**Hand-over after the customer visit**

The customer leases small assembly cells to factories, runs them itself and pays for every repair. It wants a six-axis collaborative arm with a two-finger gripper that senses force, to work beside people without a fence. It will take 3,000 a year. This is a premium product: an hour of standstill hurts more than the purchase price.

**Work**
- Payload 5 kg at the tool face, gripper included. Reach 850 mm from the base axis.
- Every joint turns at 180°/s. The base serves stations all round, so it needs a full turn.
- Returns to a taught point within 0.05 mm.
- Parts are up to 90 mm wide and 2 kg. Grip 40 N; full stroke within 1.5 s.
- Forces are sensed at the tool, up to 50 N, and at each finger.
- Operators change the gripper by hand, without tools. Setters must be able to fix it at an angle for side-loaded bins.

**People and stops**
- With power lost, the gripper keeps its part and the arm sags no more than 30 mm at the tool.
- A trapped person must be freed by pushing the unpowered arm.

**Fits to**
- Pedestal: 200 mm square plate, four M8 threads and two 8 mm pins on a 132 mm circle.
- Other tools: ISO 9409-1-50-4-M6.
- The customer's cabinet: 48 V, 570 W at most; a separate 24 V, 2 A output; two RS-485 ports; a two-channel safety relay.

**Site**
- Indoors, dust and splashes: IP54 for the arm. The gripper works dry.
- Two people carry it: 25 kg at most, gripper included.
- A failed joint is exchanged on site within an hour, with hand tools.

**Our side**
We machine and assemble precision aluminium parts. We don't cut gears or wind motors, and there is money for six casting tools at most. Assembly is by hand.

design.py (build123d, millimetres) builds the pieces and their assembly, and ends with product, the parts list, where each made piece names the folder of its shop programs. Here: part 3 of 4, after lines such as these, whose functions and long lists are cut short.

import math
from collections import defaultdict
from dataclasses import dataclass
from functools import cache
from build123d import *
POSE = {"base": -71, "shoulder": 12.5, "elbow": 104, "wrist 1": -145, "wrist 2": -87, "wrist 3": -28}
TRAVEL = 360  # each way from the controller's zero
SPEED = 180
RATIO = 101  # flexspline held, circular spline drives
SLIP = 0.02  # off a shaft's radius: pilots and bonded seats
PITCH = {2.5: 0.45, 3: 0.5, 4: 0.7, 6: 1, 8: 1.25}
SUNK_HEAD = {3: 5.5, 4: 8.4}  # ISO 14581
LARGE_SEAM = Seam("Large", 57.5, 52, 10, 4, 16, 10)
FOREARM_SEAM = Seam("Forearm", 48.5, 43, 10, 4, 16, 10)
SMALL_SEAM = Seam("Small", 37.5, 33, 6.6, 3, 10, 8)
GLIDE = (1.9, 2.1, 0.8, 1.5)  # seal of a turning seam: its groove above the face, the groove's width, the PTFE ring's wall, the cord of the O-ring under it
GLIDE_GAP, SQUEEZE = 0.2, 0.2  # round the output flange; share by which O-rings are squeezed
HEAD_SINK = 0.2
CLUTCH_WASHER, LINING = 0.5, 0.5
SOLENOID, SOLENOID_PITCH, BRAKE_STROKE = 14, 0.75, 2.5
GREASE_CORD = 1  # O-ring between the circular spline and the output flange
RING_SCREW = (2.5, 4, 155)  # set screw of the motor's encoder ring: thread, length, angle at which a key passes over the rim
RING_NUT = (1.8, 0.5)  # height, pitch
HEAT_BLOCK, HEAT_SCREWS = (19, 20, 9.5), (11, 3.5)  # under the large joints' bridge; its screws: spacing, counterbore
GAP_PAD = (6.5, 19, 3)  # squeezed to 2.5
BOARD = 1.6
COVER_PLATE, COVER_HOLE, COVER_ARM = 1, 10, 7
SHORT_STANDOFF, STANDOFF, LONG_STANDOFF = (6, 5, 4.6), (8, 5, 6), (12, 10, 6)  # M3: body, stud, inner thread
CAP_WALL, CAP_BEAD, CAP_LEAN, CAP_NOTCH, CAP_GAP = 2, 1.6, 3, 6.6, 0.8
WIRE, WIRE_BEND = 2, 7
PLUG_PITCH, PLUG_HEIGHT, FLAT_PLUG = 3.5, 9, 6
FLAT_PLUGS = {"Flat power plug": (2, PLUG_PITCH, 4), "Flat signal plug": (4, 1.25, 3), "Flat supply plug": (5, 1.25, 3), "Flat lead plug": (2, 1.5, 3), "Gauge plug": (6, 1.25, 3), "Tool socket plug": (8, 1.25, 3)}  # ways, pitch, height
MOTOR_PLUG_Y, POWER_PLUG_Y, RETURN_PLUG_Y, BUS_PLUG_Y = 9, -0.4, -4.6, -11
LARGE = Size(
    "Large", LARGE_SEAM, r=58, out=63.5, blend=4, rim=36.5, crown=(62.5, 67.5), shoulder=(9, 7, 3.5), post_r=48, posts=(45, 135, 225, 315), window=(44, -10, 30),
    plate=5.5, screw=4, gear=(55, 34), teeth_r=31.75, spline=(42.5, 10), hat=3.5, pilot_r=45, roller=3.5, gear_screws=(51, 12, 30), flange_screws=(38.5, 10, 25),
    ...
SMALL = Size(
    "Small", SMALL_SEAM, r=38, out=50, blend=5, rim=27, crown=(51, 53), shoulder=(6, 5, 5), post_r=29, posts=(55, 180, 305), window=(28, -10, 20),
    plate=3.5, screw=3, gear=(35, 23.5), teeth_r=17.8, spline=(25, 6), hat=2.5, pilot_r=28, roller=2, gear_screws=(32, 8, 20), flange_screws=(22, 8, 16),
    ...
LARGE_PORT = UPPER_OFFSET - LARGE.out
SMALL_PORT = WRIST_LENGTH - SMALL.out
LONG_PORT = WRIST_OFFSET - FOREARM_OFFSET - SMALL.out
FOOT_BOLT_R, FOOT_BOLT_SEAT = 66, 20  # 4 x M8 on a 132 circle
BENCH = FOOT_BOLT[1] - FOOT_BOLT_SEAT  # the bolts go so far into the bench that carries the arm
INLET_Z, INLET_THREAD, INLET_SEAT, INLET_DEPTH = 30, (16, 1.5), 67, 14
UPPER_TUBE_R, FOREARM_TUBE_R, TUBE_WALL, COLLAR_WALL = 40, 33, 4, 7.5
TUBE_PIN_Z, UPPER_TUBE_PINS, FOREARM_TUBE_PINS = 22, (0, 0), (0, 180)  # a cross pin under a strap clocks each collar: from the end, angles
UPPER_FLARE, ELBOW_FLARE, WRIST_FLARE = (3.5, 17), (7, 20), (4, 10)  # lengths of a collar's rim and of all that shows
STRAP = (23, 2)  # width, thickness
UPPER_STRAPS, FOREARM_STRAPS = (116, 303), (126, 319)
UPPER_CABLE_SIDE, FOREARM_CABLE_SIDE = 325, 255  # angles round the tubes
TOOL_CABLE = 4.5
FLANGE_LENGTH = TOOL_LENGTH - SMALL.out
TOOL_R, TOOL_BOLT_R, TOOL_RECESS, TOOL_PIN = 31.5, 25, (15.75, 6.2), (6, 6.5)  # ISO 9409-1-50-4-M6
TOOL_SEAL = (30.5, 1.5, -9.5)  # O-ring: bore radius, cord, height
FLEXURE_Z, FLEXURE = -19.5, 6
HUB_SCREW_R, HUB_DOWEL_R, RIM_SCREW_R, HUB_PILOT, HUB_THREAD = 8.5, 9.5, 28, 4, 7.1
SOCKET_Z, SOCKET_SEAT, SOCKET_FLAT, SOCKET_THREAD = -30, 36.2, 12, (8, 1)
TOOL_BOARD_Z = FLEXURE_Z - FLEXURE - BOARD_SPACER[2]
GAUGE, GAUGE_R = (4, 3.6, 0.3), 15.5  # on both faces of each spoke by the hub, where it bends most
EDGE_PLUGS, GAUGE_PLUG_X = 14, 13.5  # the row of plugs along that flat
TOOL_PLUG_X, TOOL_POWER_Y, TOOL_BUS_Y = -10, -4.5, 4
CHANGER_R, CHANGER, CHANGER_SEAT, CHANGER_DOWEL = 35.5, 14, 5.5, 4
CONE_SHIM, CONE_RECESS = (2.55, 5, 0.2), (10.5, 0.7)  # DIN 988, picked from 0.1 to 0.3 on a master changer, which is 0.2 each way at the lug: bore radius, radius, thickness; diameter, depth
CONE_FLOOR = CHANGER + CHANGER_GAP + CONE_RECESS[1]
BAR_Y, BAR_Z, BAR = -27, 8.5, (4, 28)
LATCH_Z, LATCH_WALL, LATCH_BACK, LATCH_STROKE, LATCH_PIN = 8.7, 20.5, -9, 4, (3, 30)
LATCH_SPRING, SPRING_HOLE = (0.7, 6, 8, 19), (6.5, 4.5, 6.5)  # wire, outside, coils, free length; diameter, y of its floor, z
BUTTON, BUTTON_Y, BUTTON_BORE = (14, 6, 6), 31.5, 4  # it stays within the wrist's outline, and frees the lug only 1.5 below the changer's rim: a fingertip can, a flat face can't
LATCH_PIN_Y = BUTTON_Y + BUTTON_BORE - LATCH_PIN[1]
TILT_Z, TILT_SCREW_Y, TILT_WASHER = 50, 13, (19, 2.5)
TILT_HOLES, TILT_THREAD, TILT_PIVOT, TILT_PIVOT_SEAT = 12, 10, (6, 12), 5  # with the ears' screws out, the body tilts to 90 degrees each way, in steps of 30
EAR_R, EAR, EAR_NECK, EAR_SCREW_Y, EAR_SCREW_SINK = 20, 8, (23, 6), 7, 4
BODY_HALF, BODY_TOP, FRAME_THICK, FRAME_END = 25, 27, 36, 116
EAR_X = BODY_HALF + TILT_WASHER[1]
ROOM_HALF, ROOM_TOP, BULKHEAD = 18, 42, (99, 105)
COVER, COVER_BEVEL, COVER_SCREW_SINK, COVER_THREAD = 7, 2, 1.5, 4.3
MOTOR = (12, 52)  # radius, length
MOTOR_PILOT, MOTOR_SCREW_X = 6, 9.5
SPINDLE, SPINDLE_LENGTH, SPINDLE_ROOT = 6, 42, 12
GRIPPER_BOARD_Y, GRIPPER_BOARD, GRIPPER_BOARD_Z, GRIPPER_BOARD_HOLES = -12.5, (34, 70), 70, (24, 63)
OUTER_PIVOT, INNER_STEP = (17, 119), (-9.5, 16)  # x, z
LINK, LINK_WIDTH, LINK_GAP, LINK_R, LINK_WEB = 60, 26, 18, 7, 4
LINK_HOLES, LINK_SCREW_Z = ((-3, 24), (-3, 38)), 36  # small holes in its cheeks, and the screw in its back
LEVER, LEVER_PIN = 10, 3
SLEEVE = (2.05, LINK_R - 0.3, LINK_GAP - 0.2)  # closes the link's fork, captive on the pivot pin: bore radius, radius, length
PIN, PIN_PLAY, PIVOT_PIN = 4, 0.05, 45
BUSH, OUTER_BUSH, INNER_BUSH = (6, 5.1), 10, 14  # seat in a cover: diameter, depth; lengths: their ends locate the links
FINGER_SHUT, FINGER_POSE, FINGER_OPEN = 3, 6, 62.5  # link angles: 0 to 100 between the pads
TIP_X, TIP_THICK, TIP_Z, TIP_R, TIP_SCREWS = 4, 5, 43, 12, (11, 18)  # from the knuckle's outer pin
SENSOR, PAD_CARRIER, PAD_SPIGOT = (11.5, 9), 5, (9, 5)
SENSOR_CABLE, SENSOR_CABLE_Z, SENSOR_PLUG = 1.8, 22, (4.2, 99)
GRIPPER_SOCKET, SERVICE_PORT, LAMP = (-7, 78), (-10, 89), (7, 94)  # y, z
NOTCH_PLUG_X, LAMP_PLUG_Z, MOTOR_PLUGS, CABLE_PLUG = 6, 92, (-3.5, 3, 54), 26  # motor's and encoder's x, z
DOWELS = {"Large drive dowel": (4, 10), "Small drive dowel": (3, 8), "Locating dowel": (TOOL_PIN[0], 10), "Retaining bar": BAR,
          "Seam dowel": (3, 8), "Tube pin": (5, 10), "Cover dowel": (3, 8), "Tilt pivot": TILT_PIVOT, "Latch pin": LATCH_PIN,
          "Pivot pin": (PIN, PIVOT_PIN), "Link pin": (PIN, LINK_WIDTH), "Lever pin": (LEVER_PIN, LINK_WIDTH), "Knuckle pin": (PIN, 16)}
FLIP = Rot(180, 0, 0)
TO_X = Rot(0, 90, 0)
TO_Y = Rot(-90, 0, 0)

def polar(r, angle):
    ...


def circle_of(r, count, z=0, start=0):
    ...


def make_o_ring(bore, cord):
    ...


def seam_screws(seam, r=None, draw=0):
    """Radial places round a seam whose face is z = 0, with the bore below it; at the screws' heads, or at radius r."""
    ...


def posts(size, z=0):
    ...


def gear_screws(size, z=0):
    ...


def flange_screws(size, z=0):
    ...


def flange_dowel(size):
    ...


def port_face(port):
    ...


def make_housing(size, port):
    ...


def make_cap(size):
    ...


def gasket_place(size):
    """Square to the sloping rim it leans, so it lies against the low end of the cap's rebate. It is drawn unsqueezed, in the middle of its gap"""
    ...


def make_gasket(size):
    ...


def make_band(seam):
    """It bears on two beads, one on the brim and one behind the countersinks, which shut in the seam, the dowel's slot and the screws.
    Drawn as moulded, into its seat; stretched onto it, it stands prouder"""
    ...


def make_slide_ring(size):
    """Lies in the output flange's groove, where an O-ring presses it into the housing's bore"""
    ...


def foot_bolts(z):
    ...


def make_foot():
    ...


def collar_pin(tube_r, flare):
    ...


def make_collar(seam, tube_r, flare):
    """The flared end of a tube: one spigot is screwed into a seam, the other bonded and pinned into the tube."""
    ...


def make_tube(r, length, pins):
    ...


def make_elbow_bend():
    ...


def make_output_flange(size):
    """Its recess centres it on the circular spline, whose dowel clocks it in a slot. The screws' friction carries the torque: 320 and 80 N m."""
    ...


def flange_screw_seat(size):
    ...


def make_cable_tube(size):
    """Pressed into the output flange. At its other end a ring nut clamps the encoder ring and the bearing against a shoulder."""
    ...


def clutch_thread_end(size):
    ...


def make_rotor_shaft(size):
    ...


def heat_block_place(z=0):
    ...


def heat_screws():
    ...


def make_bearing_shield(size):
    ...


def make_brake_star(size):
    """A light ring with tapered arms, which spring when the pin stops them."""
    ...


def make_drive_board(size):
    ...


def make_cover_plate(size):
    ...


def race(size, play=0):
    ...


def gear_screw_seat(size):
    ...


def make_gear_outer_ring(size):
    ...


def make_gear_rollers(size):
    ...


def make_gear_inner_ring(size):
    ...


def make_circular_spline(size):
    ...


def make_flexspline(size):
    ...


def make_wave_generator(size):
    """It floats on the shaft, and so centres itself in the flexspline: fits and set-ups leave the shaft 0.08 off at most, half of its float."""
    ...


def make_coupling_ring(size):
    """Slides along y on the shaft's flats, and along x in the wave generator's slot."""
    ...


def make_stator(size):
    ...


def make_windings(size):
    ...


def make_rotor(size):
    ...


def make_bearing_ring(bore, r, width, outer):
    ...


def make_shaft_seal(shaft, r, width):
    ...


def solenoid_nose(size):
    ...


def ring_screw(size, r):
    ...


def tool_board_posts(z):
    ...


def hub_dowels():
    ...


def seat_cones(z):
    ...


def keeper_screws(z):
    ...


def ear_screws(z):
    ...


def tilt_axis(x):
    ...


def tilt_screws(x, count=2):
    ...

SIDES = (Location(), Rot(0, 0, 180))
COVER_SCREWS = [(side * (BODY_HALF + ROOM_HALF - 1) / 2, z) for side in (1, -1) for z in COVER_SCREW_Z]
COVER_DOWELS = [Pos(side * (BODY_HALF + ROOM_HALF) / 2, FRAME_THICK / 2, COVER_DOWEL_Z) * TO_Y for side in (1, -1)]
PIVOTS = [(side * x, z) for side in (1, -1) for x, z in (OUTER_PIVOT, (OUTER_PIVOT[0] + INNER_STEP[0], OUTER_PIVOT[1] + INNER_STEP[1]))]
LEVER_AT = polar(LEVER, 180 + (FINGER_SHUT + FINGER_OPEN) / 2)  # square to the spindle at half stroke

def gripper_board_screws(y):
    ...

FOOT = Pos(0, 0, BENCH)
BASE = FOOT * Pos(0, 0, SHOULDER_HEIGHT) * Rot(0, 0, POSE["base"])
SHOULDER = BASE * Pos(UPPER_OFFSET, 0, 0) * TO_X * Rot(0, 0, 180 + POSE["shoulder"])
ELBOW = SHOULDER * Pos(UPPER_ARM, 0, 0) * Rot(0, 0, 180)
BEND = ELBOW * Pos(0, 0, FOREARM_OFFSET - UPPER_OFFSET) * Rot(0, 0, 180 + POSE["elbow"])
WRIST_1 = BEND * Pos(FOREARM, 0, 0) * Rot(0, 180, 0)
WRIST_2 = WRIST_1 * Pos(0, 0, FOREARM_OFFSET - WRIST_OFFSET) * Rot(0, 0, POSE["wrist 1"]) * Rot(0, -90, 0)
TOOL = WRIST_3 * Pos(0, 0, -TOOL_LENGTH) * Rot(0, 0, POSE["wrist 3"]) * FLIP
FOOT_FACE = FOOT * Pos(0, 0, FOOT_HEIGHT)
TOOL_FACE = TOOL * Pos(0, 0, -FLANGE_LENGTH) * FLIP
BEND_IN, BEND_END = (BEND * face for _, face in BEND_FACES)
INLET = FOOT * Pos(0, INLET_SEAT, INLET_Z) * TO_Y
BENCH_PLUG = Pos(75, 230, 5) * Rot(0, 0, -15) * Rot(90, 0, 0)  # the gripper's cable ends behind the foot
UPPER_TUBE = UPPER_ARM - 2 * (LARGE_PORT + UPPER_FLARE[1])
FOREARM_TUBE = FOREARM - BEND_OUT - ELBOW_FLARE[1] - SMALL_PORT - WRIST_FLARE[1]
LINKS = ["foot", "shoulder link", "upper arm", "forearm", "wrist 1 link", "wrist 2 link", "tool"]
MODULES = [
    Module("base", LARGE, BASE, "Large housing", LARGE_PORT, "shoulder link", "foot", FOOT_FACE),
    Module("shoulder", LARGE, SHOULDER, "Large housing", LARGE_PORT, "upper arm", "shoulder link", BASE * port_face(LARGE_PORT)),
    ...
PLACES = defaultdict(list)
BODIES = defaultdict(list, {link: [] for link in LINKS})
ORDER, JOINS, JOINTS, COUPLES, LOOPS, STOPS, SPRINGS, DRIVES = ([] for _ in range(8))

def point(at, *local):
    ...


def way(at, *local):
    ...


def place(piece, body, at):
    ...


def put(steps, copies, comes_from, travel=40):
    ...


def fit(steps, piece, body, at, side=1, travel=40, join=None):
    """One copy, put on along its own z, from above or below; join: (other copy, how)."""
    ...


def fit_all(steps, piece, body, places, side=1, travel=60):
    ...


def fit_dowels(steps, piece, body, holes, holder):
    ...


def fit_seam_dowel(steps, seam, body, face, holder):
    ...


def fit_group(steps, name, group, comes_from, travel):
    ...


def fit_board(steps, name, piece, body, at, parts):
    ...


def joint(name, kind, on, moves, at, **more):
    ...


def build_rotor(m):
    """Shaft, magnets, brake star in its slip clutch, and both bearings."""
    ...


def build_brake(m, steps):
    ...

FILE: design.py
def board_parts(size):
    """What is soldered to a drive board and stands as a piece of its own: its reference, piece and place on the board."""
    top, tube_side, output_track = Pos(size.plug_x, 0, BOARD), Rot(0, 0, -90), Pos(1.5 - size.tracks[0], 0)
    return {
        "J1": ("Power plug", top * Pos(0, POWER_PLUG_Y)),
        "J2": ("Power plug", tube_side * top * Pos(0, POWER_PLUG_Y)),
        "J3": ("Bus plug", top * Pos(0, BUS_PLUG_Y)),
        "J4": ("Bus plug", tube_side * top * Pos(0, BUS_PLUG_Y)),
        "J5": ("Motor plug", top * Pos(0, MOTOR_PLUG_Y)),
        "J6": ("Signal plug", Pos(-size.solenoid[0] - 5, size.pin_r, BOARD)),
        "J7": ("Encoder reader", Rot(0, 0, 90) * output_track * FLIP),
        "J8": ("Encoder reader", Pos(1.5 - size.tracks[1], 0) * FLIP),
        "J9": ("Encoder reader", tube_side * output_track * FLIP),  # opposite J7: their mean is free of the ring's run-out
        "J10": ("Return plug", top * Pos(0, RETURN_PLUG_Y)),
        "J11": ("Return plug", tube_side * top * Pos(0, RETURN_PLUG_Y)),
    }


def build_module(m):
    """One servo joint, from the bare housing to the cover plate. Gives its steps."""
    size, at, n, case, steps = m.size, m.at, m.size.name, m.case, []
    up, down, turned = way(at), way(at, 0, 0, -1), m.seam * Pos(0, 0, size.out)
    housing = fit(steps, m.housing, case, at)
    stator, _ = put(steps, [place(f"{n} motor stator", case, at), place(f"{n} motor windings", case, at)], up, 80)
    JOINS.append([stator, housing, "glue"])
    rotor_steps, shaft, rotor = build_rotor(m)
    fit_group(steps, f"{m.name} rotor set", rotor_steps, up, 130)
    fit(steps, f"{n} preload wave spring", case, at * Pos(0, 0, size.rear_z + size.bearing[2]))
    fit(steps, f"{n} bearing shield", case, at, travel=50)
    fit_all(steps, "Long standoff", case, [at * post for post in posts(size, size.shield_top)])
    build_brake(m, steps)
    if size is LARGE:  # the bridge loses 3 W at 13.3 A; pads and block keep it within 15 K of the housing
        block = fit(steps, "Heat block", case, at * heat_block_place())
        fit_all(steps, "Cap screw M3x12", case, [at * heat_block_place(HEAT_BLOCK[2] - HEAT_SCREWS[1]) * screw for screw in heat_screws()])
        for pad in circle_of((HEAT_BLOCK[0] - GAP_PAD[0]) / 2, 2):
            fit(steps, "Gap pad", case, at * heat_block_place(HEAT_BLOCK[2]) * pad, join=(block, "glue"))

    fit(steps, f"{n} motor seal", case, at * Pos(0, 0, size.seal_z), -1, 60, (housing, "press"))
    parts = {"outer ring": case, "rollers": case, "flexspline": case, "coupling ring": f"{m.name} rotor", "inner ring": m.output, "circular spline": m.output, "wave generator": f"{m.name} rotor"}
    *_, spline, generator = put(steps, [place(f"{n} gear {part}", body, turned if body == m.output else at) for part, body in parts.items()], down, 60)
    fit(steps, f"{n} nose circlip", f"{m.name} rotor", at * Pos(0, 0, size.nose_clip_z), -1, join=(shaft, "snap"))  # it takes the wave generator's thrust on the groove's outer flank, and leaves it its end play
    fit(steps, f"{n} grease O-ring", m.output, at * Pos(0, 0, size.gear_base + GREASE_CORD * (1 - SQUEEZE) / 2), -1)
    fit_all(steps, f"{n} gear screw", case, [at * screw * FLIP for screw in gear_screws(size, gear_screw_seat(size))])
    dowel = f"{n} drive dowel"  # a slip fit, so that no press loads the gear's bearing; the flange shuts it in
    fit(steps, dowel, m.output, turned * flange_dowel(size) * Pos(0, 0, -DOWELS[dowel][1] / 2), -1)
    output = []
    flange = fit(output, f"{n} output flange", m.output, turned)
    fit(output, f"{n} cable tube", m.output, at, -1, 130, (flange, "press"))
    fit_seam_dowel(output, size.seam, m.output, m.seam, flange)
    fit(output, f"{n} seam O-ring", m.output, at * Pos(0, 0, size.glide_z + GLIDE[1] / 2), travel=120)
    output.append({"put": [place(f"{n} slide ring", m.output, at * Pos(0, 0, size.glide_z + 0.05))], "in_place": "opened"})  # stretched over a cone into its groove, and sized
    fit(output, f"{n} output seal", m.output, at * Pos(0, 0, size.gear_base) * FLIP, -1, 110, (flange, "press"))
    fit_group(steps, f"{m.name} output set", output, down, 120)
    fit_all(steps, f"{n} flange screw", m.output, [turned * screw * FLIP for screw in flange_screws(size, flange_screw_seat(size))])

    put(steps, [place(f"{n} tube bearing {ring} ring", body, at * Pos(0, 0, size.steady_z)) for ring, body in (("inner", m.output), ("outer", f"{m.name} rotor"))], up)
    fit(steps, f"{n} motor encoder ring", f"{m.name} rotor", at)
    fit(steps, "Ring set screw", f"{m.name} rotor", at * ring_screw(size, size.ring_bore - SLIP + RING_SCREW[1]), travel=60)
    fit(steps, f"{n} output encoder ring", m.output, at)
    fit(steps, f"{n} ring nut", m.output, at * Pos(0, 0, size.track_z))
    fit_board(steps, f"{m.name} electronics", f"{n} drive board", case, at * Pos(0, 0, size.board_z), board_parts(size))
    fit_all(steps, "Standoff", case, [at * post for post in posts(size, size.board_z + BOARD)])
    plate = fit(steps, f"{n} cover plate", case, at * Pos(0, 0, size.cover_z))
    fit_all(steps, "Short standoff", case, [at * post for post in posts(size, size.cover_z + COVER_PLATE)])
    fit(steps, "Grommet", case, at * Pos(0, 0, size.cover_z), join=(plate, "snap"))

    inner, outer = sorted((case, m.output), key=LINKS.index)
    joint(m.name, "hinge", inner, outer, at * Pos(0, 0, race(size).center().Z), range=[-TRAVEL - POSE[m.name], TRAVEL - POSE[m.name]])
    COUPLES.append({"follows": f"{m.name} motor", "drive": m.name, "ratio": RATIO if inner == case else -RATIO, "between": [generator, spline], "unit": True})
    DRIVES.append({"joint": m.name, "by": [stator, rotor], "rated": size.torque[0], "peak": size.torque[1], "speed": SPEED, "brake": True})
    return steps


def close_seam(seam, body, face):
    for screw in seam_screws(seam):
        fit(ORDER, f"Sunk screw M{seam.screw}x{seam.length}", body, face * screw, travel=20)
    ORDER.append({"put": [place(f"{seam.name} band", body, face)], "in_place": "opened"})  # parked on the housing beforehand and stretched over the screws


def mount_by_output(m):
    """The joint's flange goes into a seam of the link before it."""
    fit_group(ORDER, f"{m.name} joint", build_module(m), way(m.seam), 40)
    close_seam(m.size.seam, m.output, m.seam)


def mount_by_port(m):
    """The joint's side port goes over a collar, or over the flange of the joint before it."""
    face = m.at * port_face(m.port)
    fit_group(ORDER, f"{m.name} joint", build_module(m), way(face, 0, 0, -1), 40)
    close_seam(m.size.seam, m.case, face)


def mount_tube(piece, body, tube_r, *collars):
    """A collar is (piece, seam, flare, place); the first goes onto what is there."""
    steps, (_, first_seam, first_flare, face) = [], collars[0]
    tube = fit(steps, piece, body, face * Pos(0, 0, first_flare[1]))
    for name, seam, flare, at in collars:
        collar = fit(steps, name, body, at, -1, 50, (tube, "glue"))  # epoxy: 1.6 MPa at most under 150 N m; the pin goes in while it is wet
        fit(steps, "Tube pin", body, at * collar_pin(tube_r, flare) * Pos(0, 0, -DOWELS["Tube pin"][1] - HEAD_SINK), join=(collar, "press"))
        fit_seam_dowel(steps, seam, body, at, collar)
    fit_group(ORDER, f"{body} tube set", steps, way(face), 40)
    close_seam(first_seam, body, face)


def tool_board_parts():
    left, to_flat = Rot(0, 0, 180), Rot(0, 0, -90)
    return {
        "J1": ("Flat power plug", Pos(TOOL_PLUG_X, TOOL_POWER_Y, BOARD) * left),
        "J2": ("Flat signal plug", Pos(TOOL_PLUG_X, TOOL_BUS_Y, BOARD) * left),
        "J3": ("Tool socket plug", Pos(0, -EDGE_PLUGS, BOARD) * to_flat),
        "J4": ("Gauge plug", Pos(GAUGE_PLUG_X, -EDGE_PLUGS, BOARD) * to_flat),
        "J5": ("Gauge plug", Pos(-GAUGE_PLUG_X, -EDGE_PLUGS, BOARD) * to_flat),
    }


def build_tool_flange():
    steps, sensor = [], []
    fit(steps, "Sensor case", "tool", TOOL)
    flexure = fit(sensor, "Flexure", "tool", TOOL)
    for at in circle_of(GAUGE_R, 4, FLEXURE_Z):
        for face in (Location(), Pos(0, 0, -FLEXURE) * FLIP):
            fit(sensor, "Strain gauge", "tool", TOOL * at * face, join=(flexure, "glue"))
    fit_group(steps, "force sensor", sensor, way(TOOL_FACE), 40)
    fit_all(steps, "Cap screw M4x12", "tool", [TOOL * at * FLIP for at in circle_of(RIM_SCREW_R, 4, FLEXURE_Z - FLEXURE, 45)])
    plate = []
    face = fit(plate, "Tool plate", "tool", TOOL)
    fit_dowels(plate, "Small drive dowel", "tool", [TOOL * hole for hole in hub_dowels()], face)
    fit(plate, "Tool plate O-ring", "tool", TOOL * Pos(0, 0, TOOL_SEAL[2]), -1)
    fit_group(steps, "tool face", plate, way(TOOL), 40)
    fit_all(steps, "Cap screw M4x12", "tool", [TOOL * at * FLIP for at in circle_of(HUB_SCREW_R, 4, FLEXURE_Z - FLEXURE, 45)])
    fit_all(steps, "Board spacer", "tool", [TOOL * at for at in tool_board_posts(FLEXURE_Z - FLEXURE)])
    fit_board(steps, "tool electronics", "Tool board", "tool", TOOL * Pos(0, 0, TOOL_BOARD_Z) * FLIP, tool_board_parts())
    fit_all(steps, "Cap screw M3x12", "tool", [TOOL * at for at in tool_board_posts(TOOL_BOARD_Z - BOARD)])
    fit(steps, "Tool socket", "tool", TOOL * Pos(0, SOCKET_SEAT, SOCKET_Z) * TO_Y)
    return steps


def mount_changer():
    steps, latch = [], TOOL * Pos(0, 0, LATCH_Z) * TO_Y
    plate = fit(steps, "Changer plate", "tool", TOOL)
    fit(steps, "Blanking screw", "tool", TOOL * Pos(CHANGER_R - 0.2, 0, CHANGER / 2) * TO_X)
    bolt, push, spring_at = [], [], TOOL * Pos(0, LATCH_BACK, SPRING_HOLE[2]) * TO_Y
    wedge = fit(bolt, "Latch wedge", "latch", TOOL)
    spring = fit(bolt, "Latch spring", "tool", spring_at, -1)  # 10 N on the wedge, 6 N at its stop, 17 N with the button home
    fit_group(steps, "wedge set", bolt, way(TOOL), 30)
    fit(steps, "Latch keeper", "tool", TOOL)
    fit_all(steps, "Sunk screw M4x10", "tool", [TOOL * at for at in keeper_screws(CHANGER - HEAD_SINK)])
    pin = fit(push, "Latch pin", "latch", latch * Pos(0, 0, LATCH_PIN_Y), join=(wedge, "glue"))
    button = fit(push, "Latch button", "latch", latch * Pos(0, 0, BUTTON_Y), join=(pin, "press"))
    fit_group(steps, "button set", push, way(latch), 40)
    joint("release", "slide", "tool", "latch", latch, range=[-LATCH_STROKE, 0])
    STOPS.extend([{"joint": "release", "at": 0, "between": [wedge, "Bracket plate-1"]}, {"joint": "release", "at": -LATCH_STROKE, "between": [button, plate]}])
    SPRINGS.append({"copy": spring, "from": ["tool", point(spring_at)], "to": ["latch", point(spring_at, 0, 0, SPRING_HOLE[1] - LATCH_BACK)]})
    fit(ORDER, "Locating dowel", "tool", TOOL * Pos(0, TOOL_BOLT_R, CHANGER_DOWEL) * FLIP, -1)  # m6, pushed into the tool face's H7 hole; the changer shuts it in
    fit_group(ORDER, "quick changer", steps, way(TOOL), 30)
    fit_all(ORDER, "Cap screw M6x12", "tool", [TOOL * at for at in circle_of(TOOL_BOLT_R, 4, CHANGER_SEAT, 45)])


def finger_frames(side):
    """Places of the outer link, the inner link and the knuckle."""
    pivot, swing = TOOL * side * Pos(OUTER_PIVOT[0], 0, OUTER_PIVOT[1]), Rot(0, FINGER_POSE, 0)
    return pivot * swing, pivot * Pos(INNER_STEP[0], 0, INNER_STEP[1]) * swing, pivot * swing * Pos(0, 0, LINK) * swing.inverse()


def nut_z(angle):
    return OUTER_PIVOT[1] + polar(LEVER, 180 + (FINGER_SHUT + FINGER_OPEN) / 2 - angle)[1]


def spindle_turn(angle):
    return -360 * (nut_z(angle) - nut_z(FINGER_POSE)) / PITCH[SPINDLE]


def mount_finger(gripper, name, side):
    """The linkage is built aside, where each pin is pressed in with its link on a hollow anvil. It is slid into the nut, and the covers' bushes go over its pivots by hand."""
    steps, (outer_at, inner_at, knuckle_at) = [], finger_frames(side)
    outer_body, inner_body, tip = f"{name} outer link", f"{name} inner link", f"{name} fingertip"
    lever_at, closing_at = outer_at * Pos(LEVER_AT[0], 0, LEVER_AT[1]), inner_at * Pos(0, 0, LINK)

    def pin(piece, body, at, holder):
        fit(steps, piece, body, at * TO_Y * Pos(0, 0, -DOWELS[piece][1] / 2), travel=50, join=(holder, "press"))

    knuckle = fit(steps, "Knuckle", tip, knuckle_at)
    inner = put(steps, [place("Inner link", inner_body, inner_at)], way(knuckle_at, -1, 0, 0))[0]
    pin("Knuckle pin", tip, closing_at, knuckle)
    pin("Pivot pin", inner_body, inner_at, inner)
    outer = put(steps, [place("Outer link", outer_body, outer_at)], way(outer_at, 1, 0, 0))[0]
    pin("Link pin", outer_body, knuckle_at, outer)
    pin("Lever pin", outer_body, lever_at, outer)
    put(steps, [place("Pivot sleeve", outer_body, outer_at * TO_Y * Pos(0, 0, -SLEEVE[2] / 2))], way(outer_at, 1, 0, 0))
    pin("Pivot pin", outer_body, outer_at, outer)
    fit(steps, "Finger grommet", outer_body, outer_at * Pos(LINK_R, 0, SENSOR_CABLE_Z) * TO_X, join=(outer, "press"))
    fit(steps, "Button screw M3x4", outer_body, outer_at * Pos(LINK_R, 0, LINK_SCREW_Z) * TO_X)
    put(steps, [place("Fingertip", tip, knuckle_at)], way(knuckle_at, 1, 0, 0))
    heads = knuckle_at * Pos(TIP_X + TIP_THICK - HEAD_SINK, 0, 0)
    fit_all(steps, "Sunk screw M3x10", tip, [heads * Pos(0, 0, z) * TO_X for z in TIP_SCREWS], travel=20)
    sensor_at = knuckle_at * Pos(TIP_X, 0, TIP_Z) * TO_X.inverse()
    fit(steps, "Finger sensor", tip, sensor_at)
    fit(steps, "Sunk screw M4x10", tip, heads * Pos(0, 0, TIP_Z) * TO_X)
    carrier = fit(steps, "Pad carrier", tip, sensor_at * Pos(0, 0, SENSOR[1]))
    fit(steps, "Finger pad", tip, sensor_at * Pos(0, 0, SENSOR[1] + PAD_CARRIER), join=(carrier, "press"))
    gripper.append({"group": f"{name} finger set", "steps": steps})
    gripper.append({"put": [f"@{name} finger set"], "path": [way(TOOL * side, 3.6, 0, 0), way(TOOL * side, 20, 0, 60)]})
    joint(f"{name} finger", "hinge", "tool", outer_body, outer_at * TO_Y)
    joint(f"{name} guide", "hinge", "tool", inner_body, inner_at * TO_Y)
    joint(f"{name} knuckle", "hinge", outer_body, tip, knuckle_at * TO_Y)
    LOOPS.append({"between": [tip, inner_body], "at": point(closing_at), "axis": way(closing_at, 0, 1, 0)})
    LOOPS.append({"between": ["nut", outer_body], "type": "slot", "at": point(lever_at), "axis": way(lever_at, 0, 1, 0), "along": way(TOOL, 1, 0, 0)})


def mount_cover(gripper, piece, side):
    lid = []
    cover = fit(lid, piece, "tool", TOOL * side)
    for (x, z), bush in zip(PIVOTS, 2 * ("Pivot bush", "Long pivot bush")):
        fit(lid, bush, "tool", TOOL * side * Pos(x, FRAME_THICK / 2 + BUSH[1], z) * TO_Y * FLIP, join=(cover, "press"))
    fit_group(gripper, f"{piece.lower()} set", lid, way(TOOL * side, 0, 1, 0), 30)


def gripper_board_parts():
    def at(x, z, facing):
        return Pos(x, z - GRIPPER_BOARD_Z, BOARD) * Rot(0, 0, facing)

    return {
        "J1": ("Flat supply plug", at(NOTCH_PLUG_X, GRIPPER_SOCKET[1], 0)),
        "J2": ("Flat lead plug", at(*MOTOR_PLUGS[::2], -90)),
        "J3": ("Flat signal plug", at(*MOTOR_PLUGS[1:], -90)),
        "J4": ("Flat signal plug", at(*SENSOR_PLUG, 90)),
        "J5": ("Flat signal plug", at(-SENSOR_PLUG[0], SENSOR_PLUG[1], 90)),
        "D1": ("Flat lead plug", at(NOTCH_PLUG_X, LAMP_PLUG_Z, 0)),
    }

def mount_gripper():
    steps, motor_at = [], TOOL * Pos(0, 0, BULKHEAD[0])
    frame = fit(steps, "Gripper frame", "tool", TOOL)
    for side in SIDES:
        fit_dowels(steps, "Cover dowel", "tool", [TOOL * side * at for at in COVER_DOWELS], frame)
        fit(steps, "Tilt pivot", "tool", TOOL * side * tilt_axis(BODY_HALF - TILT_PIVOT_SEAT), join=(frame, "press"))
    drive = [place("Gripper motor", "tool", motor_at), place("Gripper spindle", "spindle", motor_at * Pos(0, 0, -SPINDLE_ROOT))]
    steps.append({"put": drive, "path": [way(TOOL, 0, 0, -2.5), way(TOOL, 0, 50, 0)]})
    fit_all(steps, "Button screw M3x10", "tool", [TOOL * at for at in circle_of(MOTOR_SCREW_X, 2, BULKHEAD[1])])
    nut_at = TOOL * Pos(0, 0, nut_z(FINGER_POSE))
    nut = fit(steps, "Spindle nut", "nut", nut_at)
    socket_at = TOOL * Pos(BODY_HALF, *GRIPPER_SOCKET) * TO_X
    fit(steps, "Gripper socket", "tool", socket_at)
    fit(steps, "Dust cap", "tool", TOOL * Pos(BODY_HALF, *SERVICE_PORT) * TO_X)
    fit(steps, "Status lamp", "tool", TOOL * Pos(BODY_HALF, *LAMP) * TO_X, join=(frame, "glue"))
    fit_board(steps, "gripper electronics", "Gripper board", "tool", TOOL * Pos(0, GRIPPER_BOARD_Y, GRIPPER_BOARD_Z) * TO_Y.inverse(), gripper_board_parts())
    fit_all(steps, "Cap screw M2.5x6", "tool", [TOOL * at for at in gripper_board_screws(GRIPPER_BOARD_Y - BOARD)])
    for name, side in zip(("right", "left"), SIDES):
        mount_finger(steps, name, side)
    mount_cover(steps, "Front cover", SIDES[0])
    mount_cover(steps, "Back cover", SIDES[1])
    fit_all(steps, "Sunk screw M3x45", "tool", [TOOL * SIDES[1] * Pos(x, FRAME_THICK / 2 + COVER - COVER_SCREW_SINK, z) * TO_Y for x, z in COVER_SCREWS])
    for side in SIDES:
        fit(steps, "Tilt washer", "tool", TOOL * side * Pos(BODY_HALF, 0, TILT_Z) * TO_X)
        put(steps, [place("Bracket ear", "tool", TOOL * side)], way(TOOL * side, 1, 0, 0))
        fit_all(steps, "Sunk screw M3x16", "tool", [TOOL * side * at for at in tilt_screws(EAR_X + EAR - HEAD_SINK)])
    bracket = fit(steps, "Bracket plate", "tool", TOOL, -1)
    for at in seat_cones(CONE_FLOOR):
        fit(steps, "Cone shim", "tool", TOOL * at * FLIP)
        fit(steps, "Seat cone", "tool", TOOL * at * FLIP * Pos(0, 0, CONE_SHIM[2]), join=(bracket, "press"))
    fit_all(steps, "Cap screw M3x12", "tool", [TOOL * side * at for side in SIDES for at in ear_screws(CHANGER + EAR_SCREW_SINK)])
    fit_group(ORDER, "gripper", steps, way(TOOL), 40)
    ORDER[-1]["aside"] = dict.fromkeys(BODIES["latch"], way(TOOL, 0, -LATCH_STROKE, 0))
    fit(ORDER, "Retaining bar", "tool", TOOL * Pos(-BAR[1] / 2, BAR_Y, BAR_Z) * TO_X, travel=60, join=("Changer plate-1", "press"))
    fit(ORDER, "Cable plug", "tool", socket_at * Pos(0, 0, 2))

    joint("grip", "hinge", "tool", "spindle", motor_at, range=[spindle_turn(FINGER_OPEN), spindle_turn(FINGER_SHUT)])
    joint("nut travel", "slide", "tool", "nut", nut_at)
    COUPLES.append({"follows": "nut travel", "drive": "grip", "ratio": -PITCH[SPINDLE] / 360, "between": [nut, drive[1]]})
    DRIVES.append({"joint": "grip", "by": drive, "rated": 0.45, "peak": 0.6, "speed": 2800})  # 40 N at the shut pads asks 600 N of the nut and 0.4 N m; then the screw locks itself


def build_arm():
    base, shoulder, elbow, wrist_1, wrist_2, wrist_3 = MODULES
    fit(ORDER, "Foot", "foot", FOOT)
    fit(ORDER, "Arm socket", "foot", INLET)
    fit(ORDER, "Cable plug", "foot", BENCH_PLUG, -1)
    fit_all(ORDER, "Foot bolt", "foot", foot_bolts(BENCH + FOOT_BOLT_SEAT), travel=110)
    mount_by_output(base)
    mount_by_output(shoulder)
    mount_tube("Upper tube", "upper arm", UPPER_TUBE_R, *[("Upper collar", LARGE_SEAM, UPPER_FLARE, at * port_face(LARGE_PORT)) for at in (SHOULDER, ELBOW)])
    mount_by_port(elbow)
    fit(ORDER, "Elbow bend", "forearm", BEND, -1)
    close_seam(LARGE_SEAM, "forearm", BEND_IN)
    mount_tube("Forearm tube", "forearm", FOREARM_TUBE_R, ("Elbow collar", FOREARM_SEAM, ELBOW_FLARE, BEND_END), ("Wrist collar", SMALL_SEAM, WRIST_FLARE, WRIST_1 * port_face(SMALL_PORT)))
    mount_by_port(wrist_1)
    mount_by_port(wrist_2)
    mount_by_port(wrist_3)
    fit_group(ORDER, "tool flange", build_tool_flange(), way(TOOL), 40)
    close_seam(SMALL_SEAM, "tool", TOOL_FACE)
    for m in MODULES:
        lid = []
        cap = fit(lid, f"{m.size.name} cap", m.case, m.at)
        gasket = put(lid, [place(f"{m.size.name} cap gasket", m.case, m.at * gasket_place(m.size))], way(m.at, 0, 0, -1))[0]
        JOINS.append([gasket, cap, "glue"])  # by its self-adhesive back
        fit_group(ORDER, f"{m.name} cap set", lid, way(m.at), 60)
        fit_all(ORDER, "Sealing screw M3x6", m.case, [m.at * post for post in posts(m.size, m.size.cap_seat + CAP_WALL)])
    mount_changer()
    mount_gripper()
    for piece, body, tube, straps in (("Upper strap", "upper arm", "Upper tube-1", UPPER_STRAP_PLACES), ("Forearm strap", "forearm", "Forearm tube-1", FOREARM_STRAP_PLACES)):
        for at in straps:
            ORDER.append({"put": [place(piece, body, at)], "in_place": "wound"})
            JOINS.append([ORDER[-1]["put"][0], tube, "tie"])  # closed on itself by its hooks and loops
    JOINTS.sort(key=lambda j: j["name"] not in POSE)


UPPER_STRAP_PLACES = [SHOULDER * port_face(x) * Rot(0, 0, UPPER_CABLE_SIDE) for x in UPPER_STRAPS]
FOREARM_STRAP_PLACES = [BEND * port_face(x) * Rot(0, 0, FOREARM_CABLE_SIDE) for x in FOREARM_STRAPS]

# ================================================================ wiring
RISE, FALL = (0, 0, 1), (0, 0, -1)
HARNESS = (("red plastic", POWER_PLUG_Y, 120), ("black plastic", RETURN_PLUG_Y, 0), ("white plastic", BUS_PLUG_Y, 240))  # finish, plug, place in the bundle


def run(body, at, *stations):
    return [[body, point(at, *spot), way(at, *heading)] for spot, heading in stations]


def backwards(stations):
    return [[body, spot, [-v for v in heading]] for body, spot, heading in reversed(stations)]


def cable(d, finish, stations):
    return {"d": d, "finish": finish, "through": stations}


def arch(start, end, z, bend):
    """Up at start, over, and down at end."""
    start, end = Vector(*start, z), Vector(*end, z)
    over, bend = (end - start).normalized(), min(bend, (end - start).length / 2)
    tops = [start + over * bend, end - over * bend] if (end - start).length > 2 * bend + 1 else [(start + end) / 2]
    return [(start, RISE), *[(top + Vector(0, 0, bend), over) for top in tops], (end, FALL)]


def through_seam(body, face, spot, depth=10):
    """Into a seam's bore."""
    return run(body, face, ((*spot, -depth), FALL))


def port_lead(m, pin, spot):
    """From the side port, up beside the motor, to its plug on the board."""
    size, (z, y) = m.size, (-spot[0], spot[1])
    return run(m.case, m.at, ((size.riser + WIRE_BEND, y, z), (-1, 0, 0)), ((size.riser, y, z + WIRE_BEND), RISE),
               *arch((size.riser, pin), (size.plug_x, pin), size.board_z + BOARD + PLUG_HEIGHT, WIRE_BEND))


def tube_lead(m, pin, spot):
    """From its plug on the board, over the cover plate, into the cable tube."""
    return run(m.case, m.at, *arch((pin, -m.size.plug_x), spot, m.size.board_z + BOARD + PLUG_HEIGHT, WIRE_BEND))


def service_loop(lane, pin):
    """Out of the last cable tube and once round above the tool board: the flange can be held 80 away to be plugged in."""
    on_board, mouth = TOOL * Pos(0, 0, TOOL_BOARD_Z) * FLIP, TOOL_BOARD_Z + FLANGE_LENGTH - SMALL_SEAM.seat
    return run("tool", on_board, ((0, lane, mouth), FALL), ((WIRE_BEND, lane, mouth - 6), (1, 0, 0)), ((21 - lane, 12, 8), (0, 1, 0)), ((0, 25 - lane, 8.5), (-1, 0, 0)),
               ((lane - 23, 12, 7), (0, -1, -0.2)), ((TOOL_PLUG_X - FLAT_PLUG / 2, pin, BOARD + 1.5), (1, 0, 0)))


def harness():
    base, shoulder, elbow, wrist_1, wrist_2, wrist_3 = MODULES
    for (finish, pin, angle), lane, tool_pin in zip(HARNESS, (-2.3, 0, 2.3), (TOOL_POWER_Y - PLUG_PITCH / 2, TOOL_POWER_Y + PLUG_PITCH / 2, TOOL_BUS_Y)):
        spot, inlet = polar(WIRE, angle), polar(2 * WIRE, angle)
        up_tube, down_tube, into = (lambda m: backwards(tube_lead(m, pin, spot))), (lambda m: tube_lead(m, pin, spot)), (lambda m: port_lead(m, pin, spot))
        for stations in (
            through_seam("foot", INLET, inlet, INLET_DEPTH) + backwards(through_seam("foot", FOOT_FACE, spot, 20)) + up_tube(base),
            backwards(into(base)) + up_tube(shoulder),
            backwards(into(shoulder)) + into(elbow),
            down_tube(elbow) + through_seam("forearm", BEND_IN, spot, 15) + backwards(through_seam("forearm", BEND_END, spot, 25)) + into(wrist_1),
            down_tube(wrist_1) + into(wrist_2),
            down_tube(wrist_2) + into(wrist_3),
            down_tube(wrist_3) + service_loop(lane, tool_pin),
        ):
            yield cable(WIRE, finish, stations)


def joint_leads(m):
    size = m.size
    plugs, coil_z, bend = size.board_z + BOARD + PLUG_HEIGHT, size.stator_top + size.winding / 2, 3.5 * size.phase_wire
    for k, colour in zip((-1, 0, 1), ("yellow", "green", "blue")):
        y, riser = MOTOR_PLUG_Y + k * PLUG_PITCH, size.riser - 1.5
        coil = math.sqrt((size.stator[0] - size.stator_rim) ** 2 - y * y)
        yield cable(size.phase_wire, f"{colour} plastic", run(m.case, m.at, ((coil, y, coil_z), (1, 0, 0)), ((riser - bend, y, coil_z), (1, 0, 0)), ((riser, y, coil_z + bend), RISE),
                                                             *arch((riser + 1, y), (size.plug_x, y), plugs, WIRE_BEND)))
    for y in (size.pin_r - 1, size.pin_r + 1):
        coil, plug = (2 - size.solenoid[0], y), (-size.solenoid[0] - 5, y)
        yield cable(0.8, "orange plastic", run(m.case, m.at, ((*coil, size.shield_top + SOLENOID), RISE), *arch(coil, plug, plugs, 3.5)))


def tool_leads():
    front, back, plugs, mouth = FLEXURE_Z + 0.4, FLEXURE_Z - FLEXURE - 0.5, TOOL_BOARD_Z - BOARD - 1.5, EDGE_PLUGS + FLAT_PLUG / 2
    on, off = (0, 1, 0), (0, -1, 0)
    for at in circle_of(GAUGE_R, 4):  # round the spoke, from gauge to gauge
        yield cable(0.5, "white plastic", run("tool", TOOL * at, ((0, -1.8, front), off), ((0, -5, (front + back) / 2), FALL), ((0, -1.8, back), on)))
    for x, *start in ((GAUGE_PLUG_X + 1.5, ((GAUGE_R, 1.8, back), on)), (GAUGE_PLUG_X - 1.5, ((1.8, GAUGE_R - 1, back), (1, 0, 0)), ((8, GAUGE_R - 1, back), (1, 0, 0))),
                      (1.5 - GAUGE_PLUG_X, ((1 - GAUGE_R, 1.8, back), on)), (-GAUGE_PLUG_X - 1.5, ((-1.8, -GAUGE_R - 1, back), (-1, 0, 0)), ((-GAUGE_R - 4, 0, back), on))):
        yield cable(0.8, "white plastic", run("tool", TOOL, *start, ((x, mouth + 2, back), on), ((x, mouth + 6, (back + plugs) / 2), FALL), ((x, mouth + 2, plugs), off), ((x, mouth, plugs), off)))
    yield cable(2.5, "grey plastic", run("tool", TOOL, ((0, SOCKET_SEAT - 5, SOCKET_Z - 2), off), ((0, mouth + 2, plugs), off), ((0, mouth, plugs), off)))


def gripper_leads():
    back, inward, plugs, rear = (0, -1, 0), (-1, 0, 0), GRIPPER_BOARD_Y - BOARD - 1.5, BULKHEAD[0] - MOTOR[1]
    for x, pin, colour in zip((-2.5, -1, 2.5), (MOTOR_PLUGS[0] - 0.75, MOTOR_PLUGS[0] + 0.75, MOTOR_PLUGS[1]), ("red", "black", "grey")):
        yield cable(1.2, f"{colour} plastic", run("tool", TOOL, ((x, -4, rear), FALL), ((x, -8, rear - 3.8), back), ((x, plugs + 4, rear - 3.8), back), ((x, plugs, rear), RISE),
                                                  ((pin, plugs, MOTOR_PLUGS[2] - FLAT_PLUG / 2), RISE)))
    for (y, z), plug_z, offsets in ((GRIPPER_SOCKET, GRIPPER_SOCKET[1], (-2.5, -1.25, 0, 1.25, 2.5)), (LAMP, LAMP_PLUG_Z, (0.75, -0.75))):
        for dz, colour in zip(offsets, ("red", "black", "white", "green", "orange")):
            yield cable(0.9, f"{colour} plastic", run("tool", TOOL, ((ROOM_HALF, y, z + dz), inward), ((ROOM_HALF - 4, y - 3.5, z + dz), back), ((ROOM_HALF - 4, plugs + 3.5, plug_z + dz), back),
                                                      ((NOTCH_PLUG_X + FLAT_PLUG / 2, plugs, plug_z + dz), inward)))
    for name, side, hand in zip(("right", "left"), SIDES, (1, -1)):
        outer_at, _, knuckle_at = finger_frames(side)
        y, inside = hand * plugs, -3.4
        yield cable(SENSOR_CABLE, "black rubber",
                    run("tool", TOOL * side, ((SENSOR_PLUG[0], y, SENSOR_PLUG[1] + FLAT_PLUG / 2), RISE), ((11, y, 110), (1, 0, 0.45)), ((32, y, 120), (1, 0, 0.4)), ((44, -9 * hand, 131), (0, 0.7 * hand, 1)))
                    + run(f"{name} outer link", outer_at, ((LINK_R + 3, 0, SENSOR_CABLE_Z), (-1, 0, 0)), ((LINK_R - LINK_WEB, 0, SENSOR_CABLE_Z), (-1, 0, 0)), ((inside, 0, SENSOR_CABLE_Z + 7), RISE), ((inside, 0, LINK - 8), RISE))
                    + run(f"{name} fingertip", knuckle_at, ((inside, 0, 8), RISE), ((inside, 0, TIP_Z - SENSOR[0]), RISE)))


def gripper_cable():
    """From the green plug in a loop round the wrist, under the four straps, and down behind the foot, where an open bow holds the slack for half a turn of the base each way."""

    def strapped(body, at, tube_r):
        lie = tube_r + TOOL_CABLE / 2 + 0.3
        return run(body, at, ((lie, 0, STRAP[0] / 2), FALL), ((lie, 0, -STRAP[0] / 2), FALL))

    return cable(TOOL_CABLE, "black rubber", [
        *run("tool", TOOL, ((BODY_HALF + 2 + CABLE_PLUG, *GRIPPER_SOCKET), (1, 0, 0))),
        *run("wrist 1 link", WRIST_2, ((-40, -164, -28), (-0.5, 0.6, 0.6)), ((-58, -109, 15), (-0.2, 0.85, 0.45)), ((-69, -39, 38), (0, 1, 0)), ((-54, 36, -2), (0.6, 0.55, -0.5)),
             ((0, 48, -8), (1, 0, 0.1)), ((70, 66, 14), (1, 0.45, 0.5))),
        *[station for at in reversed(FOREARM_STRAP_PLACES) for station in strapped("forearm", at, FOREARM_TUBE_R)],
        *run("forearm", BEND, ((80, -50, 20), (-1, -0.3, 0.2))),
        *run("upper arm", ELBOW, ((-63, 0, -58), (0, 1, 0.4)), ((0, 64, -42), (1, 0, 0)), ((75, 50, -42), (1, -0.3, 0))),
        *[station for at in reversed(UPPER_STRAP_PLACES) for station in strapped("upper arm", at, UPPER_TUBE_R)],
        *run("upper arm", SHOULDER, ((72, -40, -54), (-1, -0.6, -0.7))),
        *run("shoulder link", BASE, ((35, 72, 5), (-1, 0.1, -1))),
        *run("foot", FOOT, ((45, 75, 60), (-0.1, 0.4, -1))),
        *run("foot", BENCH_PLUG, ((40, -2, 110), (1, 0, 0)), ((150, -2, 110), (1, 0, 0)), ((175, -2, 85), FALL), ((150, -2, 60), (-1, 0, 0)), ((35, -2, 60), (-1, 0, 0)),
             ((0, 0, CABLE_PLUG), FALL)),
    ])


# ================================================================ the list of pieces
GREY, BLUE, BRIGHT, SATIN = "#5f6063 paint", "#8fb4d6 plastic", "aluminium", "#a9a9ab anodised aluminium"
WROUGHT, DIE_CAST, CHILL_CAST = "aluminium 6061-T6", "aluminium A380", "aluminium A356"


def thread(male, d, at, z0, z1, pitch=None):
    return {"male": male, "d": d, "pitch": pitch or PITCH[d], "from": point(at, 0, 0, z0), "to": point(at, 0, 0, z1)}


def bought(name, material, finish, grams, *threads, **more):
    return {"bought": name, "material": material, "finish": finish, "grams": grams, **({"threads": list(threads)} if threads else {}), **more}


def made_pieces():
    kinds = {
        (DIE_CAST, GREY): ["Large housing", "Small housing", "Long neck housing"],
        (CHILL_CAST, GREY): ["Elbow bend"],
        (CHILL_CAST, BRIGHT): ["Foot"],
        (WROUGHT, BRIGHT): ["Upper tube", "Forearm tube", "Upper collar", "Elbow collar", "Wrist collar", "* output flange", "* cable tube", "* bearing shield", "Sensor case", "Tool plate",
                            "Changer plate", "Latch button", "Pad carrier", "Heat block"],
        (WROUGHT, SATIN): ["Bracket plate", "Bracket ear", "Gripper frame", "Front cover", "Back cover", "Outer link", "Inner link", "Knuckle", "Fingertip"],
        ("aluminium 7075-T6", BRIGHT): ["Flexure", "Latch keeper"],
        ("aluminium 5052-H32", BRIGHT): ["* cover plate"],
        ("aluminium 5052-H32", "#1c1c1e anodised aluminium"): ["Tilt washer"],
        ("steel C45", "steel"): ["* rotor shaft"],
        ("spring steel", "blackened steel"): ["* brake star", "* clutch washer"],
        ("stainless steel 303", "stainless steel"): ["Latch wedge", "Seat cone", "* clutch nut"],
        ("stainless steel 304", "stainless steel"): ["Latch spring"],
        ("phosphor bronze", "bronze"): ["Spindle nut"],
        ("PC-ABS", BLUE): ["* cap"],
        ("acetal (POM)", "black plastic"): ["Pivot sleeve"],
        ("PTFE", "white plastic"): ["* slide ring"],
        ("rubber NBR", "black rubber"): ["* band", "Forearm band", "Finger pad"],
        ("foam", "black rubber"): ["* cap gasket"],
        ("FR4", "green"): ["* drive board", "Tool board", "Gripper board"],
    }
    pieces = {name: {"folder": name.lower().replace(" ", "_"), "material": material, "finish": finish, **({"flexible": True} if material == "PTFE" else {})}
              for (material, finish), names in kinds.items() for pattern in names for name in (pattern.replace("*", size.name) for size in (LARGE, SMALL))}
    for size in (LARGE, SMALL):
        d, (high, pitch, _) = 2 * size.clutch[0], size.clutch_nut
        pieces[f"{size.name} rotor shaft"]["threads"] = [thread(True, d, Location(), size.rear_z, clutch_thread_end(size), pitch)]
        pieces[f"{size.name} clutch nut"]["threads"] = [thread(False, d, Location(), 0, high, pitch)]
    return pieces


def joint_units(size, gear, gear_grams, motor, motor_grams, bearing, steady):
    here, journal, big = Location(), 2 * size.bearing[0], size is LARGE

    def wave_spring(fits, height, strip, waves, turns, free, newtons, grams):
        kind = "wave spring washer" if turns == 1 else f"crest-to-crest wave spring of {turns} turns"
        return bought(f"{kind} for a {fits}, strip {strip}, {waves} waves, free height {free}, {newtons} N at {height}", "spring steel", "bright steel", grams, flexible=True)

    def circlip(shaft, groove, thick, grams):
        return bought(f"shaft circlip DIN 471 {2 * shaft:g} x {thick}, groove {2 * groove:g} x {thick + 0.1:g}", "spring steel", "blackened spring steel", grams)

    solenoid = f"tubular pull solenoid 12 V 1.5 W with return spring and hardened brake pin {size.solenoid[2]}, stroke {BRAKE_STROKE}"
    inner_threads = [thread(False, size.screw, at, 0, size.screw + 3.2) for at in flange_screws(size, size.gear_base + size.spline[1])]
    units = {
        "gear outer ring": bought(gear, "bearing steel", "ground steel", gear_grams[0]),
        "gear rollers": bought(gear, "bearing steel", "bright steel", gear_grams[1]),
        "gear inner ring": bought(gear, "bearing steel", "ground steel", gear_grams[2], *inner_threads),
        "gear circular spline": bought(gear, "ductile iron", "grey steel", gear_grams[3]),
        "gear flexspline": bought(gear, "alloy steel", "blackened steel", gear_grams[4]),
        "gear wave generator": bought(gear, "alloy steel", "bright steel", gear_grams[5]),
        "gear coupling ring": bought(gear, "alloy steel", "bright steel", gear_grams[6]),
        "motor stator": bought(motor, "laminated silicon steel", "steel", motor_grams[0]),
        "motor windings": bought(motor, "copper, potted", "copper", motor_grams[1]),
        "motor rotor": bought(motor, "steel ring with neodymium magnets", "nickel", motor_grams[2]),
        "bearing inner ring": bought(bearing, "bearing steel", "ground steel", 10 if big else 3),
        "bearing outer ring": bought(bearing, "bearing steel", "ground steel", 15 if big else 5),
        "motor seal": bought(f"rotary shaft seal {journal:g} x {2 * size.seal[0]:g} x {size.seal[1]}, nbr", "rubber NBR", "black rubber", 3 if big else 1),
        "output seal": bought(f"rotary shaft seal {2 * size.nose_r:g} x {2 * size.nose_seal[0]:g} x {size.nose_seal[1]}, nbr", "rubber NBR", "black rubber", 2 if big else 1),
        "tube bearing inner ring": bought(steady, "bearing steel", "ground steel", 1.8 if big else 0.6),
        "tube bearing outer ring": bought(steady, "bearing steel", "ground steel", 2.2 if big else 0.8),
        "seam O-ring": {"bought": f"ORING {2 * size.glide_root:g}x{GLIDE[3]}"},
        "grease O-ring": {"bought": f"ORING {2 * size.grease_seal:g}x{GREASE_CORD}"},
        "preload wave spring": wave_spring(f"{2 * size.bearing[1]} bore", *size.preload_spring, 1 if big else 0.5),
        "clutch wave spring": wave_spring(f"{2 * size.clutch[0]:g} shaft", *size.clutch_spring, 5.2 if big else 1.1),
        "clutch lining": bought(f"friction washer for a torque limiter {2 * size.clutch[0]:g} x {2 * size.clutch[1]:g} x {LINING}, dry, friction 0.35 to 0.43", "aramid and phenolic", "brown plastic", 0.3 if big else 0.15),
        "nose circlip": circlip(size.nose_r, *size.nose_clip[:2], 2 if big else 0.7),
        "brake solenoid": bought(solenoid, "steel and copper", "zinc steel", 17 if big else 7, thread(True, size.solenoid[1], here, 0, solenoid_nose(size), SOLENOID_PITCH)),
        "brake plunger": bought(solenoid, "hardened steel", "bright steel", 3.8 if big else 1.5),
        "brake spring": bought(solenoid, "spring steel", "steel", 0.1, flexible=True),
        "motor encoder ring": bought(f"magnetic encoder ring {2 * size.tracks[1]:g} on a set screw hub, absolute 17 bit", "steel with a ferrite track", "dark grey steel", 53 if big else 19,
                                     thread(False, RING_SCREW[0], ring_screw(size, 0), size.tracks[1], size.ring_bore)),
        "output encoder ring": bought(f"magnetic encoder ring {2 * size.tracks[0]:g} on a hub, absolute 19 bit", "steel with a ferrite track", "blackened steel", 9 if big else 4.5),
        "ring nut": bought(f"slotted ring nut M{2 * size.steady[0]:g} x {RING_NUT[1]}", "brass", "nickel", 2.2 if big else 0.7, thread(False, 2 * size.steady[0], here, 0, *RING_NUT)),
        "gear screw": {"bought": f"ISO4762 M{size.screw}x{size.gear_screws[2]}"},
        "flange screw": {"bought": f"ISO4762 M{size.screw}x{size.flange_screws[2]}"},
    }
    return {f"{size.name} {name}": entry for name, entry in units.items()}


def other_units():
    here = Location()
    drive = "gear motor 24 V 20 W with encoder, planetary gearbox 21 to 1, thrust bearings and lead screw M6 x 1, 0.45 N m"
    return {
        **{f"Sunk screw M{d}x{length}": bought(f"countersunk Torx screw M{d} x {length}, head to ISO 14581, with locking patch", "steel", "zinc steel", round(d * d * length / 130, 1), thread(True, d, here, (d - SUNK_HEAD[d]) / 2, -length))
           for d, length in ((3, 10), (3, 16), (3, 45), (4, 10), (4, 16))},
        **{f"Cap screw {size}": {"bought": f"ISO4762 {size}"} for size in ("M2.5x6", "M3x12", "M4x12", "M6x12")},
        **{f"Button screw {size}": {"bought": f"ISO7380 {size}", "finish": "stainless steel"} for size in ("M3x4", "M3x10")},
        "Sealing screw M3x6": bought("self-sealing button head screw M3 x 6, with a seal under its head and a nylon locking patch", "stainless steel", "stainless steel", 0.5, thread(True, 3, here, 0, -6)),
        "Cone shim": bought("shim ring 5 x 10 x 0.2, steel, DIN 988", "steel", "steel", 0.09),
        "Board spacer": bought("round spacer 3.2 x 6 x 6, aluminium", "aluminium", "aluminium", 0.3),
        **{name: bought(f"male-female hexagon standoff M3 x {body} + {stud}, 5.5 across flats, steel", "steel", "nickel", round(body / 5, 1), thread(True, 3, here, 0, -stud), thread(False, 3, here, body, body - deep))
           for name, (body, stud, deep) in (("Short standoff", SHORT_STANDOFF), ("Standoff", STANDOFF), ("Long standoff", LONG_STANDOFF))},
        **{name: {"bought": f"ISO2338 {d}x{length}"} for name, (d, length) in DOWELS.items() if name != "Pivot pin"},
        "Pivot pin": bought(f"hardened dowel pin {PIN} m6 x {PIVOT_PIN}, steel, ISO 8734", "hardened steel, 60 HRC", "ground steel", 4.4),
        "Foot bolt": {"bought": "ISO4762 M8x30", "finish": "stainless steel"},
        "Blanking screw": {"bought": "ISO4026 M4x5", "finish": "blackened steel"},
        "Ring set screw": {"bought": f"ISO4026 M{RING_SCREW[0]}x{RING_SCREW[1]}"},
        "Gap pad": bought(f"thermal gap pad {GAP_PAD[0]} x {GAP_PAD[1]} x {GAP_PAD[2]}, 5 W/m K, insulating, self-adhesive", "silicone", "grey rubber", 1.1),
        "Tool plate O-ring": {"bought": f"ORING {2 * TOOL_SEAL[0]:g}x{TOOL_SEAL[1]}"},
        **{name: bought(f"polymer sleeve bush {PIN} x {BUSH[0]} x {length}, bore E10 when pressed in", "bearing polymer", "dark grey plastic", round(length / 45, 1))
           for name, length in (("Pivot bush", OUTER_BUSH), ("Long pivot bush", INNER_BUSH))},
        "Grommet": bought("rubber grommet for a 10 hole", "rubber", "black rubber", 0.4),
        "Finger grommet": bought("push-in rubber cable bush for a 5 hole", "rubber", "black rubber", 0.2),
        "Power plug": bought("single-pole plug and board header, keyed for plus, 60 V 15 A", "PA6", "red plastic", 0.7),
        "Return plug": bought("single-pole plug and board header, keyed for minus, 60 V 15 A", "PA6", "black plastic", 0.7),
        "Bus plug": bought("keyed plug and board header, 5 ways, 60 V 1 A", "PA6", "white plastic", 0.3),
        "Motor plug": bought("keyed plug and board header, 3 ways, 60 V 15 A, 30 A peak", "PA6", "beige plastic", 2),
        "Signal plug": bought("keyed plug and board header, 2 ways, 60 V 2 A", "PA6", "green plastic", 0.4),
        **{name: bought(f"side entry keyed plug and board header, {FLAT_PLUGS[name][0]} ways, 60 V {amps} A", "PA6", "beige plastic", grams)
           for name, amps, grams in (("Flat power plug", 12, 0.6), ("Flat signal plug", 2, 0.3), ("Flat supply plug", 2, 0.4), ("Flat lead plug", 3, 0.2), ("Gauge plug", 2, 0.4), ("Tool socket plug", 2, 0.6))},
        "Encoder reader": bought("magnetic encoder read head for a board, 3.3 V, gap 0.1 to 1.5", "epoxy", "black plastic", 0.2),
        "Strain gauge": bought("foil strain gauge, two grids side by side, 1000 ohm each", "polyimide", "orange plastic", 0.01),
        "Arm socket": bought("sealed circular panel socket M16, 2 power, 1 logic supply, 2 data and 2 stop pins, 60 V 16 A", "nickel-plated brass", "nickel", 35, thread(True, INLET_THREAD[0], here, 0, -INLET_DEPTH, INLET_THREAD[1])),
        "Tool socket": bought("sealed circular panel connector M8, 8 pins, 30 V 1.5 A, with its cap", "nickel-plated brass", "nickel", 5, thread(True, SOCKET_THREAD[0], here, 0, -5, SOCKET_THREAD[1])),
        "Gripper socket": bought("sealed circular panel connector M8, 5 pins, 30 V 3 A", "nickel-plated brass", "nickel", 4,
                                 *[thread(True, SOCKET_THREAD[0], here, *span, SOCKET_THREAD[1]) for span in ((0, ROOM_HALF - BODY_HALF), (2, 6))]),
        "Cable plug": bought("circular cable plug M8, 5 pins, straight, 30 V 3 A", "TPU", "#3f7d2c plastic", 6, thread(False, SOCKET_THREAD[0], here, 0, 4, SOCKET_THREAD[1])),
        "Dust cap": bought("screw-in dust cap M6", "PA6", "black plastic", 0.6, thread(True, 6, here, 0, ROOM_HALF + 1 - BODY_HALF)),
        "Status lamp": bought("flanged LED indicator 3 mm, green, 2 V 5 mA", "epoxy", "#b6f23c plastic", 0.2),
        "Gripper motor": bought(drive, "steel", "steel", 130, *[thread(False, 3, at, 0, -5) for at in circle_of(MOTOR_SCREW_X, 2)]),
        "Gripper spindle": bought(drive, "stainless steel", "bright steel", 9, thread(True, SPINDLE, here, SPINDLE_ROOT + 4, SPINDLE_LENGTH)),
        "Finger sensor": bought("six-axis fingertip force sensor, 50 N, 3.3 V", "aluminium and silicone", "black plastic", 12, thread(False, 4, here, 0, 6.5), thread(True, 4, here, SENSOR[1], SENSOR[1] + 6)),
        "Upper strap": bought("hook-and-loop cable strap 23 x 350", "fabric", "black fabric", 6),
        "Forearm strap": bought("hook-and-loop cable strap 23 x 300", "fabric", "black fabric", 5),
    }


def move(seconds, axes, fingers):
    return {"move": {**dict(zip(POSE, axes)), "grip": spindle_turn(fingers)}, "seconds": seconds}


def copies(piece, shape):
    return [at * shape for at in PLACES[piece]]


if __name__ == "__main__":
    build_arm()
    assembly = Compound(children=[
        *copies("Foot", make_foot()),  # Foot
        *copies("Large housing", make_housing(LARGE, LARGE_PORT)),  # Large housing
        *copies("Small housing", make_housing(SMALL, SMALL_PORT)),  # Small housing
        *copies("Long neck housing", make_housing(SMALL, LONG_PORT)),  # Long neck housing
        *copies("Elbow bend", make_elbow_bend()),  # Elbow bend
        *copies("Upper tube", make_tube(UPPER_TUBE_R, UPPER_TUBE, UPPER_TUBE_PINS)),  # Upper tube
        *copies("Forearm tube", make_tube(FOREARM_TUBE_R, FOREARM_TUBE, FOREARM_TUBE_PINS)),  # Forearm tube
        *copies("Upper collar", make_collar(LARGE_SEAM, UPPER_TUBE_R, UPPER_FLARE)),  # Upper collar
        *copies("Elbow collar", make_collar(FOREARM_SEAM, FOREARM_TUBE_R, ELBOW_FLARE)),  # Elbow collar
        *copies("Wrist collar", make_collar(SMALL_SEAM, FOREARM_TUBE_R, WRIST_FLARE)),  # Wrist collar
        *copies("Forearm band", make_band(FOREARM_SEAM)),  # Forearm band
        *copies("Large cap", make_cap(LARGE)),  # Large cap
        *copies("Large cap gasket", make_gasket(LARGE)),  # Large cap gasket
        *copies("Large band", make_band(LARGE.seam)),  # Large band
        *copies("Large slide ring", make_slide_ring(LARGE)),  # Large slide ring
        *copies("Large output flange", make_output_flange(LARGE)),  # Large output flange
        *copies("Large cable tube", make_cable_tube(LARGE)),  # Large cable tube
        *copies("Large rotor shaft", make_rotor_shaft(LARGE)),  # Large rotor shaft
        *copies("Large bearing shield", make_bearing_shield(LARGE)),  # Large bearing shield
        *copies("Large brake star", make_brake_star(LARGE)),  # Large brake star
        *copies("Large drive board", make_drive_board(LARGE)),  # Large drive board
        *copies("Large cover plate", make_cover_plate(LARGE)),  # Large cover plate
        *copies("Large gear outer ring", make_gear_outer_ring(LARGE)),  # Large gear outer ring
        *copies("Large gear rollers", make_gear_rollers(LARGE)),  # Large gear rollers
        *copies("Large gear inner ring", make_gear_inner_ring(LARGE)),  # Large gear inner ring
        *copies("Large gear circular spline", make_circular_spline(LARGE)),  # Large gear circular spline
        *copies("Large gear flexspline", make_flexspline(LARGE)),  # Large gear flexspline
        *copies("Large gear wave generator", make_wave_generator(LARGE)),  # Large gear wave generator
        *copies("Large gear coupling ring", make_coupling_ring(LARGE)),  # Large gear coupling ring
        *copies("Large motor stator", make_stator(LARGE)),  # Large motor stator
        *copies("Large motor windings", make_windings(LARGE)),  # Large motor windings
        *copies("Large motor rotor", make_rotor(LARGE)),  # Large motor rotor
        *copies("Large bearing inner ring", make_bearing_ring(*LARGE.bearing, outer=False)),  # Large bearing inner ring
        *copies("Large bearing outer ring", make_bearing_ring(*LARGE.bearing, outer=True)),  # Large bearing outer ring
        *copies("Large tube bearing inner ring", make_bearing_ring(*LARGE.steady, outer=False)),  # Large tube bearing inner ring
        *copies("Large tube bearing outer ring", make_bearing_ring(*LARGE.steady, outer=True)),  # Large tube bearing outer ring
        *copies("Large seam O-ring", make_o_ring(LARGE.glide_root, GLIDE[3])),  # Large seam O-ring
        *copies("Large grease O-ring", make_o_ring(LARGE.grease_seal, GREASE_CORD)),  # Large grease O-ring
        *copies("Large motor seal", make_shaft_seal(LARGE.bearing[0], *LARGE.seal)),  # Large motor seal
